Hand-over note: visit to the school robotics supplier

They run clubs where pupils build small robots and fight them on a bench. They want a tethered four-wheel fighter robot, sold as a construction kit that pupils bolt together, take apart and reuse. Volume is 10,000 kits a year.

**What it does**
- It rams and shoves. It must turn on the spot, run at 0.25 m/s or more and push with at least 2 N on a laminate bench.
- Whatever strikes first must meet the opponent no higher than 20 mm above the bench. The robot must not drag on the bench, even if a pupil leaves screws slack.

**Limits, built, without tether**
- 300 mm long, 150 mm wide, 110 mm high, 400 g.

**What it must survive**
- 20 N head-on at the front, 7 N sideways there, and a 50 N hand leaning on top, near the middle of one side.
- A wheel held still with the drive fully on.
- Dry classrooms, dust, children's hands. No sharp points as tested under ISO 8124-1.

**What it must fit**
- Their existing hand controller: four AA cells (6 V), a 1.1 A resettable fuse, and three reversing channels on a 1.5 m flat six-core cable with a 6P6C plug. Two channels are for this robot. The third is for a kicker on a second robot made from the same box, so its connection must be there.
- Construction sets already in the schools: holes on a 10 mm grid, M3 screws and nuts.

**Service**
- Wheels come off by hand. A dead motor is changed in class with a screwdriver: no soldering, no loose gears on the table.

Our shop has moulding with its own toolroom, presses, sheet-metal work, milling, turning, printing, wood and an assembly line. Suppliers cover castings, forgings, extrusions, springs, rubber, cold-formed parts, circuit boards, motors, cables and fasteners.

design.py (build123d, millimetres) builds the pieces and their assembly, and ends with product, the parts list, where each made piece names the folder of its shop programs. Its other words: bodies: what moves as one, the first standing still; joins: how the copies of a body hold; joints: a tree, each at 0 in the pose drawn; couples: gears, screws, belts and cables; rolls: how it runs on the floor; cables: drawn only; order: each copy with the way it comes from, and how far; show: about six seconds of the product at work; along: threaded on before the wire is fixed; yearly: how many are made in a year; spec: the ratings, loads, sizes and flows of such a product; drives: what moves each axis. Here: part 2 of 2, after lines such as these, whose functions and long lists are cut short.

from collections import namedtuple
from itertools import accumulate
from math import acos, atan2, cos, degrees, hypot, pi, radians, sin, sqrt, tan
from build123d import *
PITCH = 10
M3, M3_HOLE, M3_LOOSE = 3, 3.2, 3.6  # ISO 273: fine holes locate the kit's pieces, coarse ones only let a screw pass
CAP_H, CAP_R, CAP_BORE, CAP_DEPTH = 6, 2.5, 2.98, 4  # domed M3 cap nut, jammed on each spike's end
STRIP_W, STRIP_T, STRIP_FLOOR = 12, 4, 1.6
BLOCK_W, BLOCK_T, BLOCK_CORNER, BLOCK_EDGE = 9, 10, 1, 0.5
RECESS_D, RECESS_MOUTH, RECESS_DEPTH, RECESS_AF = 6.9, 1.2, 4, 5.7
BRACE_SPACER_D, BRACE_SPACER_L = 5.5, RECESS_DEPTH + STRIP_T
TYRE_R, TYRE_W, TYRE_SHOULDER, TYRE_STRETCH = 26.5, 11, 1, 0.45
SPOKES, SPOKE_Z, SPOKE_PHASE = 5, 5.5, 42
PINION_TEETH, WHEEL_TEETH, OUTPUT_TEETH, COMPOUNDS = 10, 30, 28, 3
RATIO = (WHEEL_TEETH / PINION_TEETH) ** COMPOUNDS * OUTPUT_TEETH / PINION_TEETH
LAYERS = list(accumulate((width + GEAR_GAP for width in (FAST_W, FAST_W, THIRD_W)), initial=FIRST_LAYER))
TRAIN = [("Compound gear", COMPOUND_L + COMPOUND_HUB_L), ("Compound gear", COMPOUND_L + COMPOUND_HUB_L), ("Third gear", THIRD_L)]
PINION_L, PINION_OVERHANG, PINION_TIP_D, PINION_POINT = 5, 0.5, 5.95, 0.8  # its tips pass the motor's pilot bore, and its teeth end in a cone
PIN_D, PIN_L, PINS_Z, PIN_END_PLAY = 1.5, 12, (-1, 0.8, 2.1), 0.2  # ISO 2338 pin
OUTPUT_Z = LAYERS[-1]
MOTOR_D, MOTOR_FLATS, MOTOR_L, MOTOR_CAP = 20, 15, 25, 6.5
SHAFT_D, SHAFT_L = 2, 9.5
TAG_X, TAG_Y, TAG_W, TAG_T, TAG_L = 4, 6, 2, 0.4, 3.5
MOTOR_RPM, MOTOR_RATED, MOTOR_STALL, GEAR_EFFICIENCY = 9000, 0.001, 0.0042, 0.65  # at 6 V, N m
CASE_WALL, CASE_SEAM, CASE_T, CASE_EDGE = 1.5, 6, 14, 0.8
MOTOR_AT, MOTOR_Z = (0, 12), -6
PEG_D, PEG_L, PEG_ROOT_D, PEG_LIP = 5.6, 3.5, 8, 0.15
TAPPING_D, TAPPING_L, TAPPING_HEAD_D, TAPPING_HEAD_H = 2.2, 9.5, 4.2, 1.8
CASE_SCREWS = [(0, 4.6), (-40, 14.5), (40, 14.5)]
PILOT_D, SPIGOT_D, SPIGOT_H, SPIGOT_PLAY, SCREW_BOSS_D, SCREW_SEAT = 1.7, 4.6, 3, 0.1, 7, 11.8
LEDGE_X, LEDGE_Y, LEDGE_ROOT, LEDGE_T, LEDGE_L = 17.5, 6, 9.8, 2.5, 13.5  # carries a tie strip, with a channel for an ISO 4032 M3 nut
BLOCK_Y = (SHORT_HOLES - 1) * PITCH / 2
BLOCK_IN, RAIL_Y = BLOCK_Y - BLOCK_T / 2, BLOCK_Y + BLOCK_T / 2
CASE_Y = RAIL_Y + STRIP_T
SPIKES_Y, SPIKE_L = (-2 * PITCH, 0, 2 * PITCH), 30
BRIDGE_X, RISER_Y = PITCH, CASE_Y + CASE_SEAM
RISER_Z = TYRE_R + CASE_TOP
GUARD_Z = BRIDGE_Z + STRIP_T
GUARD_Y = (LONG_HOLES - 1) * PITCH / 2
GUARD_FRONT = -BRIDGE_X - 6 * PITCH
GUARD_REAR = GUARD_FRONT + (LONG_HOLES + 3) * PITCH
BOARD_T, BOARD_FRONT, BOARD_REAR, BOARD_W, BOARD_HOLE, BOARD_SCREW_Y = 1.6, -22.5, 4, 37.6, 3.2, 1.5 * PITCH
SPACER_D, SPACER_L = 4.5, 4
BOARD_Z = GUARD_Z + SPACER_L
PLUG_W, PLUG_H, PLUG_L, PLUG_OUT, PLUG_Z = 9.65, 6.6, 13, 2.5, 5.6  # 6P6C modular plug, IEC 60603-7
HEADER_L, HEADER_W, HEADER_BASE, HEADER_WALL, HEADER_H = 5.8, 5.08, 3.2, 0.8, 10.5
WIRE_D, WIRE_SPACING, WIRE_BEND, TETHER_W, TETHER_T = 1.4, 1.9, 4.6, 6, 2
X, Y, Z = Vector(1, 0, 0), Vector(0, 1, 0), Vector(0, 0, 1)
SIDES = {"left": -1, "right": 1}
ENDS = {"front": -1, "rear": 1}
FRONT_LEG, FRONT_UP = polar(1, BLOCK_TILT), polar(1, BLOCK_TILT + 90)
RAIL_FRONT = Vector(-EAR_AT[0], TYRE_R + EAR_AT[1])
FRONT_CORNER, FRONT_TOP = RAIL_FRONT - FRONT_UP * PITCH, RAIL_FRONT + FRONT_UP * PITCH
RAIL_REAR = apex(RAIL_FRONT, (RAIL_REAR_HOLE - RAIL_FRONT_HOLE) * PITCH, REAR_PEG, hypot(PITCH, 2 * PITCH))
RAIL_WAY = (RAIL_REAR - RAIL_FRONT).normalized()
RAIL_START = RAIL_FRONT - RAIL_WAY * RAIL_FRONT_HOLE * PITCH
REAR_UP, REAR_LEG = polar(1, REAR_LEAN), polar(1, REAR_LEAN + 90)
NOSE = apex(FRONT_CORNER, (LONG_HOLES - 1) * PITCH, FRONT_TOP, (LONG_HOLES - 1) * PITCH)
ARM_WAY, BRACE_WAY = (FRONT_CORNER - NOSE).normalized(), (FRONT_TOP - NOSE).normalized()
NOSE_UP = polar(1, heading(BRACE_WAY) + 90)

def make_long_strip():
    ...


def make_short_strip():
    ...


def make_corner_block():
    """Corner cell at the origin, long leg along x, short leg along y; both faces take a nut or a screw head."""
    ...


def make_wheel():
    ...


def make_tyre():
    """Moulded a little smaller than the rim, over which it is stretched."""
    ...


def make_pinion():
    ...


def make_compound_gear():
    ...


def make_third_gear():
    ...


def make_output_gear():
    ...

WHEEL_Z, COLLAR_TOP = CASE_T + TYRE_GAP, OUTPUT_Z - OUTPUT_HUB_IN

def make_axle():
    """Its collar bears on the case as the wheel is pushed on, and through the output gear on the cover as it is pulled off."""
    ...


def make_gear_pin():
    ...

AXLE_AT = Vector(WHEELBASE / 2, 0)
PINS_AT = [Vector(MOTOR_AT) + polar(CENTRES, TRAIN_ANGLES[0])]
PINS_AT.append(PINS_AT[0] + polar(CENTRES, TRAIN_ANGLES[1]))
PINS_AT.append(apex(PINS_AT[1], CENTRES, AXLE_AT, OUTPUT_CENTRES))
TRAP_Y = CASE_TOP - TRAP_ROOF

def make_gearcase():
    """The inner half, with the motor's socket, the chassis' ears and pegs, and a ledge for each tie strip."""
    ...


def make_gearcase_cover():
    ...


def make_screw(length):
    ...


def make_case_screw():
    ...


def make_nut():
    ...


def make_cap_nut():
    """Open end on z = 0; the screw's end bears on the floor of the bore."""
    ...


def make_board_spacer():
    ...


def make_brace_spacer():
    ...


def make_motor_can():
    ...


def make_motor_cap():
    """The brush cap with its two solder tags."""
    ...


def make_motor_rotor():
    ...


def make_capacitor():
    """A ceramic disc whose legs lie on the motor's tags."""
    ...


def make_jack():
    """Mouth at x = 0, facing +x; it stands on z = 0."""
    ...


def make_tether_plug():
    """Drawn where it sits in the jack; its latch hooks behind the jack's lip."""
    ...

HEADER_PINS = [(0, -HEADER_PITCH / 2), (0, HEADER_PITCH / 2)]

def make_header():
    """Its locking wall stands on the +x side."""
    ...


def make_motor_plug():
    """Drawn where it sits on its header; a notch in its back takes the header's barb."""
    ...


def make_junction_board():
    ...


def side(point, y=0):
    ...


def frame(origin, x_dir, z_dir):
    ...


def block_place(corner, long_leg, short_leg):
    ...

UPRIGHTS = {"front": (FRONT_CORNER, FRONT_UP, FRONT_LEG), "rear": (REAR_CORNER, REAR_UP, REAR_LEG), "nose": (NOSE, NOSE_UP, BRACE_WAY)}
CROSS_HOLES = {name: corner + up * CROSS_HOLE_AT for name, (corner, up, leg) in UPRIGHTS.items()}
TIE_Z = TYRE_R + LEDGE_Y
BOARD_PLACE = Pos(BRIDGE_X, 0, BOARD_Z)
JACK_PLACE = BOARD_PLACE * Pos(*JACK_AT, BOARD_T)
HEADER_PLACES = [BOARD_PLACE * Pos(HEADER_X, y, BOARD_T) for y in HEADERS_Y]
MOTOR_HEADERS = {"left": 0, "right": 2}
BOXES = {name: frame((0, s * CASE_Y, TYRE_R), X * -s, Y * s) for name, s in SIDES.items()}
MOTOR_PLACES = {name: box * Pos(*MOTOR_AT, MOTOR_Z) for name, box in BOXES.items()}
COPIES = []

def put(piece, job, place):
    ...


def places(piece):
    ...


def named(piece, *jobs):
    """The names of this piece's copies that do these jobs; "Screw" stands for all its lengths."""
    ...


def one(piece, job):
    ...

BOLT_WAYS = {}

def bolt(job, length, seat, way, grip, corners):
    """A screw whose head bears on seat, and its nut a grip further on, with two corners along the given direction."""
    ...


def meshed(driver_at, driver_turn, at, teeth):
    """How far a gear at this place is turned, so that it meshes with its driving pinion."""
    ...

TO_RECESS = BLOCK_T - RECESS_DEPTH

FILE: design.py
for name, s in SIDES.items():
    box, out = BOXES[name], Y * s
    put("Gearcase", name, box)
    put("Cover", name, box)
    for part_name in ("Motor can", "Motor cap", "Motor rotor"):
        put(part_name, name, MOTOR_PLACES[name])
    put("Pinion", name, MOTOR_PLACES[name] * Pos(0, 0, SHAFT_L + PINION_OVERHANG - PINION_L))
    put("Capacitor", name, MOTOR_PLACES[name] * Pos(0, TAG_Y + TAG_T / 2 - 0.3, -MOTOR_L - TAG_L + 1))
    put("Motor plug", name, HEADER_PLACES[MOTOR_HEADERS[name]])
    for at in CASE_SCREWS:
        put("Case screw", name, box * Pos(*at, SCREW_SEAT))
    for end, e in ENDS.items():
        hand, driver, turn = -s * e, Vector(MOTOR_AT), 0
        for k, at in enumerate(PINS_AT):
            at = Vector(hand * at.X, at.Y)
            driver, turn = at, meshed(driver, turn, at, WHEEL_TEETH)
            put("Gear pin", name, box * Pos(at.X, at.Y, PINS_Z[k]))
            put(TRAIN[k][0], f"{name} {end} gear {k + 1}", box * Pos(at.X, at.Y, LAYERS[k]) * Rot(0, 0, turn))
        at = AXLE_AT * hand
        put("Output gear", f"{name} {end}", box * Pos(at.X, 0, OUTPUT_Z) * Rot(0, 0, meshed(driver, turn, at, OUTPUT_TEETH)))
        put("Axle", f"{name} {end}", box * Pos(at.X, 0, 0) * Rot(0, 0, SPOKE_PHASE))
        put("Wheel", f"{name} {end}", box * Pos(at.X, 0, WHEEL_Z) * Rot(0, 0, SPOKE_PHASE))
        put("Tyre", f"{name} {end}", box * Pos(at.X, 0, WHEEL_Z))
        put("Nut", f"{name} trap", frame((e * BRIDGE_X, s * RISER_Y, TYRE_R + TRAP_Y), Y, -Z))
        bolt(f"{name} tie", 8, Vector(e * LEDGE_X, s * BLOCK_Y, TIE_Z - STRIP_FLOOR), Z, STRIP_FLOOR + LEDGE_T, Y)  # driven from below

    for job, (corner, up, leg) in UPRIGHTS.items():
        put("Corner block", job, block_place(side(corner, s * BLOCK_Y), side(up), side(leg)))
        bolt(f"{job} strip", 14, side(CROSS_HOLES[job] + leg * BLOCK_W / 2, s * BLOCK_Y), -side(leg), BLOCK_W + STRIP_FLOOR, Y)
    put("Blue strip", f"{name} rail", frame(side(RAIL_START, s * CASE_Y), side(RAIL_WAY), -out))
    bolt(f"{name} mount", 20, side(RAIL_FRONT, s * (CASE_Y + CASE_SEAM)), -out, CASE_SEAM + STRIP_T + TO_RECESS, side(FRONT_LEG))
    bolt(f"{name} rail", 14, side(RAIL_REAR, s * CASE_Y), -out, STRIP_T + TO_RECESS, side(REAR_LEG))
    put("Blue strip", f"{name} arm", frame(side(NOSE, s * BLOCK_IN), side(ARM_WAY), -out))
    bolt(f"{name} arm", 12, side(FRONT_CORNER, s * (RAIL_Y - RECESS_DEPTH)), -out, TO_RECESS + STRIP_FLOOR, side(ARM_WAY))
    put("Blue strip", f"{name} brace", frame(side(NOSE, s * CASE_Y), side(BRACE_WAY), out))
    brace_seat, to_block_nut = s * (CASE_Y + STRIP_FLOOR), STRIP_FLOOR + STRIP_T + TO_RECESS
    bolt(f"{name} nose pivot", 20, side(NOSE, brace_seat), -out, STRIP_T + BLOCK_T + 2 * STRIP_FLOOR, side(ARM_WAY))
    bolt(f"{name} nose", 14, side(NOSE + BRACE_WAY * PITCH, brace_seat), -out, to_block_nut, side(NOSE_UP))
    bolt(f"{name} brace", 14, side(FRONT_TOP, brace_seat), -out, to_block_nut, side(FRONT_LEG))
    for job, at in (("nose", NOSE), ("nose", NOSE + BRACE_WAY * PITCH), ("brace", FRONT_TOP)):
        put("Brace spacer", f"{name} {job}", frame(side(at, s * CASE_Y), X, -out))

    put("Corner block", f"{name} riser", block_place(Vector(-BRIDGE_X, s * RISER_Y, RISER_Z + BLOCK_T / 2), X, out))
    put("Blue strip", "guard side", frame((GUARD_FRONT + 2 * PITCH, s * GUARD_Y, GUARD_Z), X, Z))
    bolt(f"{name} guard riser", 14, Vector(-BRIDGE_X, s * GUARD_Y, GUARD_Z + STRIP_FLOOR), -Z, STRIP_FLOOR + STRIP_T + TO_RECESS, X)
    bolt("guard bridge", 12, Vector(BRIDGE_X, s * GUARD_Y, GUARD_Z + STRIP_FLOOR), -Z, 2 * STRIP_FLOOR, Y)  # its tip stands out below the bridge
    for x, inward in ((GUARD_FRONT, X), (GUARD_REAR, -X)):
        corner = Vector(x, s * GUARD_Y, GUARD_Z)
        put("Corner block", "guard", block_place(corner - Z * BLOCK_T / 2, inward, -out))
        for at, corners in ((corner, Y), (corner - out * PITCH, X), (corner + inward * 2 * PITCH, Y)):
            bolt("guard", 12, at + Z * STRIP_FLOOR, -Z, STRIP_FLOOR + TO_RECESS, corners)
    put("Board spacer", "board", Pos(BRIDGE_X, s * BOARD_SCREW_Y, GUARD_Z))
    bolt("board", 10, Vector(BRIDGE_X, s * BOARD_SCREW_Y, BOARD_Z + BOARD_T), -Z, BOARD_T + SPACER_L + STRIP_FLOOR, Y)

for job, (corner, up, leg) in UPRIGHTS.items():
    put("Short strip", job, frame(side(CROSS_HOLES[job] - leg * BLOCK_W / 2, -BLOCK_Y), Y, -side(leg)))
for y in SPIKES_Y:
    bolt("spike", SPIKE_L, side(CROSS_HOLES["nose"] - BRACE_WAY * BLOCK_W / 2, y), -side(BRACE_WAY), STRIP_FLOOR, Y)
    put("Cap nut", "spike", frame(side(CROSS_HOLES["nose"] - BRACE_WAY * (BLOCK_W / 2 + SPIKE_L - CAP_DEPTH), y), Y, -side(BRACE_WAY)))
for e in ENDS.values():
    put("Short strip", "tie", frame((e * LEDGE_X, -BLOCK_Y, TIE_Z), Y, -Z))
    put("Bridge strip", "bridge", frame((e * BRIDGE_X, -GUARD_Y, GUARD_Z), Y, -Z))
for x in (GUARD_FRONT, GUARD_REAR):
    put("Blue strip", "guard end", frame((x, -GUARD_Y, GUARD_Z), Y, Z))
for x, y in ((-BRIDGE_X, -RISER_Y), (BRIDGE_X, -RISER_Y), (BRIDGE_X, RISER_Y)):  # the right front hole stays empty
    put("Screw M3x20", "bridge", Pos(x, y, GUARD_Z))
for place in HEADER_PLACES:
    put("Header", "board", place)

if __name__ == "__main__":
    long_strip, short_strip, block = make_long_strip(), make_short_strip(), make_corner_block()
    gearcase, cover, wheel, tyre = make_gearcase(), make_gearcase_cover(), make_wheel(), make_tyre()
    pinion, compound_gear, third_gear, output = make_pinion(), make_compound_gear(), make_third_gear(), make_output_gear()
    axle, pin = make_axle(), make_gear_pin()
    can, cap, rotor, capacitor = make_motor_can(), make_motor_cap(), make_motor_rotor(), make_capacitor()
    header, motor_plug, board_spacer, brace_spacer = make_header(), make_motor_plug(), make_board_spacer(), make_brace_spacer()
    screws = {length: make_screw(length) for length in (8, 10, 12, 14, 20, SPIKE_L)}
    nut, cap_nut, case_screw = make_nut(), make_cap_nut(), make_case_screw()
    assembly = Compound(children=[
        *[p * gearcase for p in places("Gearcase")],  # Gearcase
        *[p * cover for p in places("Cover")],  # Cover
        *[p * long_strip for p in places("Blue strip")],  # Blue strip
        *[p * long_strip for p in places("Bridge strip")],  # Bridge strip
        *[p * short_strip for p in places("Short strip")],  # Short strip
        *[p * block for p in places("Corner block")],  # Corner block
        *[p * wheel for p in places("Wheel")],  # Wheel
        *[p * tyre for p in places("Tyre")],  # Tyre
        *[p * axle for p in places("Axle")],  # Axle
        *[p * output for p in places("Output gear")],  # Output gear
        *[p * third_gear for p in places("Third gear")],  # Third gear
        *[p * compound_gear for p in places("Compound gear")],  # Compound gear
        *[p * pin for p in places("Gear pin")],  # Gear pin
        *[p * pinion for p in places("Pinion")],  # Pinion
        *[p * can for p in places("Motor can")],  # Motor can
        *[p * cap for p in places("Motor cap")],  # Motor cap
        *[p * rotor for p in places("Motor rotor")],  # Motor rotor
        *[p * capacitor for p in places("Capacitor")],  # Capacitor
        BOARD_PLACE * make_junction_board(),  # Junction board-1
        JACK_PLACE * make_jack(),  # Jack-1
        JACK_PLACE * make_tether_plug(),  # Tether plug-1
        *[p * header for p in places("Header")],  # Header
        *[p * motor_plug for p in places("Motor plug")],  # Motor plug
        *[p * board_spacer for p in places("Board spacer")],  # Board spacer
        *[p * brace_spacer for p in places("Brace spacer")],  # Brace spacer
        *[p * case_screw for p in places("Case screw")],  # Case screw
        *[p * screws[8] for p in places("Screw M3x8")],  # Screw M3x8
        *[p * screws[10] for p in places("Screw M3x10")],  # Screw M3x10
        *[p * screws[12] for p in places("Screw M3x12")],  # Screw M3x12
        *[p * screws[14] for p in places("Screw M3x14")],  # Screw M3x14
        *[p * screws[20] for p in places("Screw M3x20")],  # Screw M3x20
        *[p * screws[SPIKE_L] for p in places("Screw M3x30")],  # Screw M3x30
        *[p * nut for p in places("Nut")],  # Nut
        *[p * cap_nut for p in places("Cap nut")],  # Cap nut
    ])

# ---------------------------------------------------------------- what turns
# Each side's motor turns both of its wheels. A positive angle drives the robot forward, toward -x.
BODIES, JOINTS, COUPLES, JOINS, DRIVES = {"frame": []}, [], [], [], []
STALL_TORQUE = round(MOTOR_STALL * RATIO * GEAR_EFFICIENCY, 3)


def shaft(name, place, copies):
    BODIES[name] = copies
    JOINTS.append({"name": name, "type": "hinge", "on": "frame", "moves": name, "at": place.position, "axis": -Y})


for name in SIDES:
    pinion_copy, rotor_copy, can_copy = (one(piece, name) for piece in ("Pinion", "Motor rotor", "Motor can"))
    shaft(f"{name} motor", MOTOR_PLACES[name], [rotor_copy, pinion_copy])
    JOINS += [[pinion_copy, rotor_copy, "press"], [one("Capacitor", name), one("Motor cap", name), "solder"],
              [one("Motor plug", name), named("Header", "board")[MOTOR_HEADERS[name]], "snap"]]
    JOINS += [[pin_copy, one("Gearcase", name), "press"] for pin_copy in named("Gear pin", name)]
    JOINS.append([one("Motor cap", name), one("Gearcase", name), "snap"])  # can and cap ride over the barbs, which close behind the cap
    for end in ENDS:
        job = f"{name} {end}"
        train = [(f"{name} motor", pinion_copy)]
        for gear in (c for c in COPIES if c.job.startswith(f"{job} gear")):
            train.append((gear.job, one(gear.piece, gear.job)))
            shaft(gear.job, gear.place, [train[-1][1]])
        axle_copy, output_copy, wheel_copy, tyre_copy = (one(piece, job) for piece in ("Axle", "Output gear", "Wheel", "Tyre"))
        train.append((f"{job} wheel", output_copy))
        shaft(f"{job} wheel", next(c.place for c in COPIES if c[:2] == ("Wheel", job)), [axle_copy, output_copy, wheel_copy, tyre_copy])
        JOINS += [[output_copy, axle_copy, "press"], [wheel_copy, axle_copy, "snap"]]
        JOINS.append([tyre_copy, wheel_copy, "press"])  # stretched over the rim and its bead
        for (fast, fast_copy), (slow, slow_copy), teeth in zip(train, train[1:], [WHEEL_TEETH] * COMPOUNDS + [OUTPUT_TEETH]):
            if end == "front":
                COUPLES.append({"follows": fast, "drive": slow, "ratio": -teeth / PINION_TEETH, "between": [fast_copy, slow_copy]})
            else:
                COUPLES.append({"follows": slow, "drive": fast, "ratio": -PINION_TEETH / teeth, "between": [slow_copy, fast_copy]})
    # The ratings are those of the whole side, which its two wheels share; they stand under the front wheel
    DRIVES.append({"joint": f"{name} front wheel", "by": [can_copy, rotor_copy], "rated": round(MOTOR_RATED * RATIO * GEAR_EFFICIENCY, 3),
                   "peak": STALL_TORQUE, "speed": round(MOTOR_RPM * 6 / RATIO), "brake": False})
JOINS += [[cap_copy, screw_copy, "press"] for cap_copy, screw_copy in zip(named("Cap nut", "spike"), named("Screw", "spike"))]  # screwed on until it jams
JOINS += [["Tether plug-1", "Jack-1", "snap"], *([copy, "Junction board-1", "solder"] for copy in ["Jack-1", *named("Header", "board")])]


# ---------------------------------------------------------------- leads and tether
def cable(d, finish, points, first, last):
    """first: the directions at its first points; last: the direction at its end."""
    points = [Vector(p) for p in points]
    ways = [*first, *[b - a for a, b in zip(points, points[2:])][len(first) - 1:], last]
    return {"d": d, "finish": finish, "through": [["frame", p, Vector(w).normalized()] for p, w in zip(points, ways)]}


def motor_lead(k):
    """The four leads loop forward side by side, drop behind the front cross strip and run back between the motors."""
    name, colour, across = list(SIDES)[k // 2], ("red", "black")[k % 2], (k - 1.5) * WIRE_SPACING
    pin = (HEADER_PLACES[MOTOR_HEADERS[name]] * Pos(*HEADER_PINS[k % 2], HEADER_H)).position
    tag = Vector(TAG_X if k in (1, 2) else -TAG_X, SIDES[name] * (CASE_Y + MOTOR_Z - MOTOR_L - TAG_L), TYRE_R + MOTOR_AT[1] + TAG_Y)
    bend = [pin, pin + Z * WIRE_BEND, pin + Vector(-WIRE_BEND, 0, 2 * WIRE_BEND)]
    loop = [(-24, pin.Y * 0.85 + 0.7, 92), (-32.5, 3 + across, 80), (-34.5, 7 + across, 65), (-32.5, 7 + across, 50), (-25, 4.5 + across, 43), (-15, across + 0.5, 44)]
    run_in = [(-4, across, tag.Z + 0.5)] if tag.X > 0 else []
    return cable(WIRE_D, f"{colour} plastic", [*bend, *loop, *run_in, tag], (Z, Z, -X), (1, SIDES[name] * 0.6, 0))


def tether_pair(k):
    # The tether is one flat six-core cable, 1.5 m long, crimped by its jacket in the plug; it is drawn as three strands, to just past the guard
    start = (JACK_PLACE * Pos(PLUG_OUT - PLUG_L + 4, (k - 1) * TETHER_W / 3, PLUG_Z + PLUG_H / 2)).position
    return cable(TETHER_T, "#c8c8c0 plastic", [start + Vector(x, 0, z) for x, z in ((0, 0), (11, 0), (30, 1.5), (50, 2), (68, 0.5), (82, -3))], (X, X), (1, 0, -0.35))


# ---------------------------------------------------------------- order of assembly
def step(copies, way=None, travel=30):
    return {"put": copies} if way is None else {"put": copies, "from": way, "travel": travel}


def group(name, *steps):
    return {"group": name, "steps": list(steps)}


def members(name):
    """The copies of a group, or the one copy of that name."""
    steps = next((each["steps"] for each in ORDER if f"@{each.get('group')}" == name), None)
    return [copy for each in steps for inner in each["put"] for copy in members(inner)] if steps else [name]


def bolting(job):
    """Nuts into their pockets, then the screws."""
    return [step(named("Nut", job), BOLT_WAYS[job], 8), step(named("Screw", job), -BOLT_WAYS[job], 32)]


def chassis_side(name):
    """The arm goes on inside the blocks, over the nose's nut; then the rail, the spacers and the brace outside them."""
    out = Y * SIDES[name]
    nose_nut, nose_screw = bolting(f"{name} nose")
    return [nose_nut, step(named("Blue strip", f"{name} arm"), -side(FRONT_UP), 20), *bolting(f"{name} arm"),
            step(named("Blue strip", f"{name} rail"), out, 10), step(named("Brace spacer", f"{name} nose", f"{name} brace"), out, 10),
            step(named("Blue strip", f"{name} brace"), out, 15), nose_screw, *bolting(f"{name} nose pivot"), *bolting(f"{name} brace")]


ORDER = []
for name, s in SIDES.items():
    out = Y * s
    for job in (f"{name} {end}" for end in ENDS):
        ORDER += [group(f"{job} axle", step(named("Axle", job)), step(named("Output gear", job), out, 24)),
                  group(f"{job} wheel", step(named("Wheel", job)), step(named("Tyre", job), out, 14))]
    ORDER += [
        group(f"{name} motor", step(named("Motor can", name) + named("Motor cap", name) + named("Motor rotor", name)),
              step(named("Pinion", name), out, 8), step(named("Capacitor", name), Z, 10)),
        # The motor goes in first; each gear then drops into mesh in the open case, free to turn.
        group(f"{name} gearbox", step(named("Gearcase", name)), step(named("Gear pin", name), out, 14), step([f"@{name} motor"], -out, 45),
              step(named("Nut", f"{name} trap"), out, 14),
              *(step(named(TRAIN[k][0], *(f"{name} {end} gear {k + 1}" for end in ENDS)), out, 14) for k in range(COMPOUNDS)),
              *(step([f"@{name} {end} axle"], out, 14) for end in ENDS),
              step(named("Cover", name), out, 20), step(named("Case screw", name), out, 14))]
for job, (corner, up, leg) in UPRIGHTS.items():
    ORDER.append(group(f"{job} beam", step(named("Short strip", job)), *([*bolting("spike"), step(named("Cap nut", "spike"), BOLT_WAYS["spike"], 10)] if job == "nose" else []),
                       step(named("Corner block", job), side(leg)), *bolting(f"{job} strip")))
ORDER += [
    group("chassis", step(["@front beam", "@nose beam"]), *(each for name in SIDES for each in chassis_side(name)),
          step(["@rear beam"], Z, 40), *(each for name in SIDES for each in bolting(f"{name} rail"))),
    group("board", step(["Junction board-1"]), step(["Jack-1", *named("Header", "board")], Z, 10)),
    group("deck", step(named("Blue strip", "guard side")), step(named("Corner block", "guard"), -Z, 15), step(named("Blue strip", "guard end"), Z, 10), *bolting("guard"),
          step(named("Bridge strip", "bridge"), -Z, 15), *bolting("guard bridge"),
          *(each for name in SIDES for each in [step(named("Corner block", f"{name} riser"), -Z, 15), *bolting(f"{name} guard riser")]),
          step(named("Board spacer", "board"), Z, 10), step(["@board"], Z, 15), *bolting("board")),
    # The gearboxes stand a peg's length too far apart while the chassis comes down between them, and are then pushed home.
    step([f"@{name} gearbox" for name in SIDES]),
    {**step(["@chassis"], Z, 60), "aside": {copy: Y * s * (PEG_L + 1) for name, s in SIDES.items() for copy in members(f"@{name} gearbox")}},
    *(each for name in SIDES for each in bolting(f"{name} mount")),
    step(named("Short strip", "tie"), -Z),
    *(each for name, s in SIDES.items() for each in [step(named("Nut", f"{name} tie"), Y * -s, 10), step(named("Screw", f"{name} tie"), -Z, 32)]),
    step(["@deck"], Z, 40), step(named("Screw", "bridge"), Z),
    *(step([f"@{name} {end} wheel"], Y * s, 15) for name, s in SIDES.items() for end in ENDS),
    step(named("Motor plug", *SIDES), Z, 15), step(["Tether plug-1"], X, 15)]

BLUE, YELLOW, RED = "#1668cc plastic", "#cfc414 plastic", "#bf2226 plastic"
MOTOR = "brushed DC motor size 130, 6 V 0.8 A stalled, 9000 rpm, knurled shaft"

product = {
    "name": "Tethered fighter robot kit",
    "yearly": 10000,
    "pieces": {
        "Gearcase": {"folder": "gearcase", "material": "ABS", "finish": RED},
        "Cover": {"folder": "cover", "material": "ABS", "finish": RED},
        "Blue strip": {"folder": "long_strip", "material": "ABS", "finish": BLUE},
        "Bridge strip": {"folder": "long_strip", "material": "ABS", "finish": YELLOW},
        "Short strip": {"folder": "short_strip", "material": "ABS", "finish": YELLOW},
        "Corner block": {"folder": "corner_block", "material": "ABS", "finish": RED},
        "Wheel": {"folder": "wheel", "material": "ABS", "finish": RED},
        "Tyre": {"folder": "tyre", "material": "TPE", "finish": "black rubber"},
        "Axle": {"folder": "axle", "material": "cold-heading steel C10C", "finish": "zinc steel"},
        "Output gear": {"folder": "output_gear", "material": "acetal (POM)", "finish": "white plastic"},
        "Third gear": {"folder": "third_gear", "material": "acetal (POM)", "finish": "white plastic"},
        "Compound gear": {"folder": "compound_gear", "material": "acetal (POM)", "finish": "white plastic"},
        "Pinion": {"folder": "pinion", "material": "acetal (POM)", "finish": "white plastic"},
        "Junction board": {"folder": "junction_board", "material": "FR4", "finish": "#8e1c20 plastic"},
        "Gear pin": {"bought": f"ISO2338 {PIN_D}x{PIN_L}"},
        "Motor can": {"bought": MOTOR, "material": "steel", "finish": "zinc steel", "grams": 14},
        "Motor cap": {"bought": MOTOR, "material": "PA6", "finish": "black plastic", "grams": 2},
        "Motor rotor": {"bought": MOTOR, "material": "steel", "finish": "steel", "grams": 0.85},  # only its shaft; the armature is weighed with the can
        "Capacitor": {"bought": "ceramic disc capacitor 100 nF 50 V", "material": "ceramic", "finish": "#c8742c plastic", "grams": 0.15},
        "Jack": {"bought": "modular jack 6P6C, side entry, MJEA-660X1 pattern, 1.5 A", "material": "PBT-GF30", "finish": "#25272a plastic", "grams": 2},
        "Tether plug": {"bought": "modular plug 6P6C, 1.5 A", "material": "PC", "finish": "clear", "grams": 0.8},
        "Header": {"bought": "pin header KK 254, 2 pins, friction lock, 3 A", "material": "PA6", "finish": "#d2c496 plastic", "grams": 0.25},
        "Motor plug": {"bought": "crimp plug KK 254, 2 contacts, 3 A", "material": "PA6", "finish": "#d2c496 plastic", "grams": 0.35},
        "Board spacer": {"bought": "plain spacer 3.2 x 4.5 x 4, nickel-plated brass", "material": "brass", "finish": "nickel", "grams": 0.3},
        "Brace spacer": {"bought": f"plain spacer {M3_HOLE} x {BRACE_SPACER_D} x {BRACE_SPACER_L}, nylon", "material": "PA6", "finish": "black plastic", "grams": 0.14},
        "Case screw": {"bought": f"TAPPING {TAPPING_D}x{TAPPING_L}", "finish": "blackened steel"},
        **{c.piece: {"bought": c.piece.replace("Screw", "ISO7045"), "finish": "zinc steel"} for c in COPIES if c.piece.startswith("Screw") and c.job != "spike"},
        f"Screw M3x{SPIKE_L}": {"bought": f"ISO7045 M3x{SPIKE_L}", "finish": "steel"},  # the spikes: class 8.8, dull, with blunt ends
        "Nut": {"bought": "ISO4032 M3", "finish": "zinc steel"},
        "Cap nut": {"bought": "domed cap nut M3, 5.5 across flats, 6 high", "material": "steel", "finish": "zinc steel", "grams": 0.7},
    },
    "bodies": BODIES,
    "joins": JOINS,
    "joints": JOINTS,
    "couples": COUPLES,
    "drives": DRIVES,
    "rolls": {"along": -X, "wheels": [[f"{name} {end} wheel", one("Tyre", f"{name} {end}")] for name in SIDES for end in ENDS]},
    # Supply: one rail, 6 V and 1.6 A with both motors stalled, from four AA cells in the hand controller, whose 1.1 A resettable fuse guards the 1.5 m tether
    # against a short. Its changeover keys are the drivers
    # Left motor, 0.8 A: cores 5 and 6, jack, fuse F1, first header, red and black lead. Right motor, 0.8 A: cores 1 and 2, jack, fuse F2, third header, red and black lead.
    # F1 and F2 are resettable, and hold 0.25 A and trip by 0.5 A: a motor draws 0.24 A at its rated torque, and stalled 0.59 A through cells, tether and fuse. They lie under the board
    # Cores 3 and 4 reach the two empty headers, for the kicker of the kit's other build. There is no brake, encoder or sensor.
    "cables": [*map(motor_lead, range(4)), *map(tether_pair, range(3))],
    # A gearbox comes off sideways, wheels and all, once its plug is pulled, its ear and bridge screws are out and its tie screws slack.
    "order": ORDER,
    "show": [{"move": {"roll": roll}, "seconds": seconds} for roll, seconds in ((90, 1), (-60, 1), (200, 1.4), (240, 0.8), (0, 1.8))],
    "spec": {"grams": 330, "volts": 6, "size": [259, 133, 91],
             "loads": [{"on": named("Cap nut", "spike")[1], "newtons": 20, "way": X},  # ramming a wall at full speed
                       {"on": named("Cap nut", "spike")[0], "newtons": 7, "way": Y},  # striking it sideways in a spin
                       {"on": one("Bridge strip", "bridge"), "newtons": 50, "way": -Z, "at": (-BRIDGE_X, -RISER_Y, GUARD_Z)},  # a hand leaning over a gearbox
                       {"joint": "left front wheel", "newton_metres": STALL_TORQUE}]},  # the motor stalled against a held wheel
}
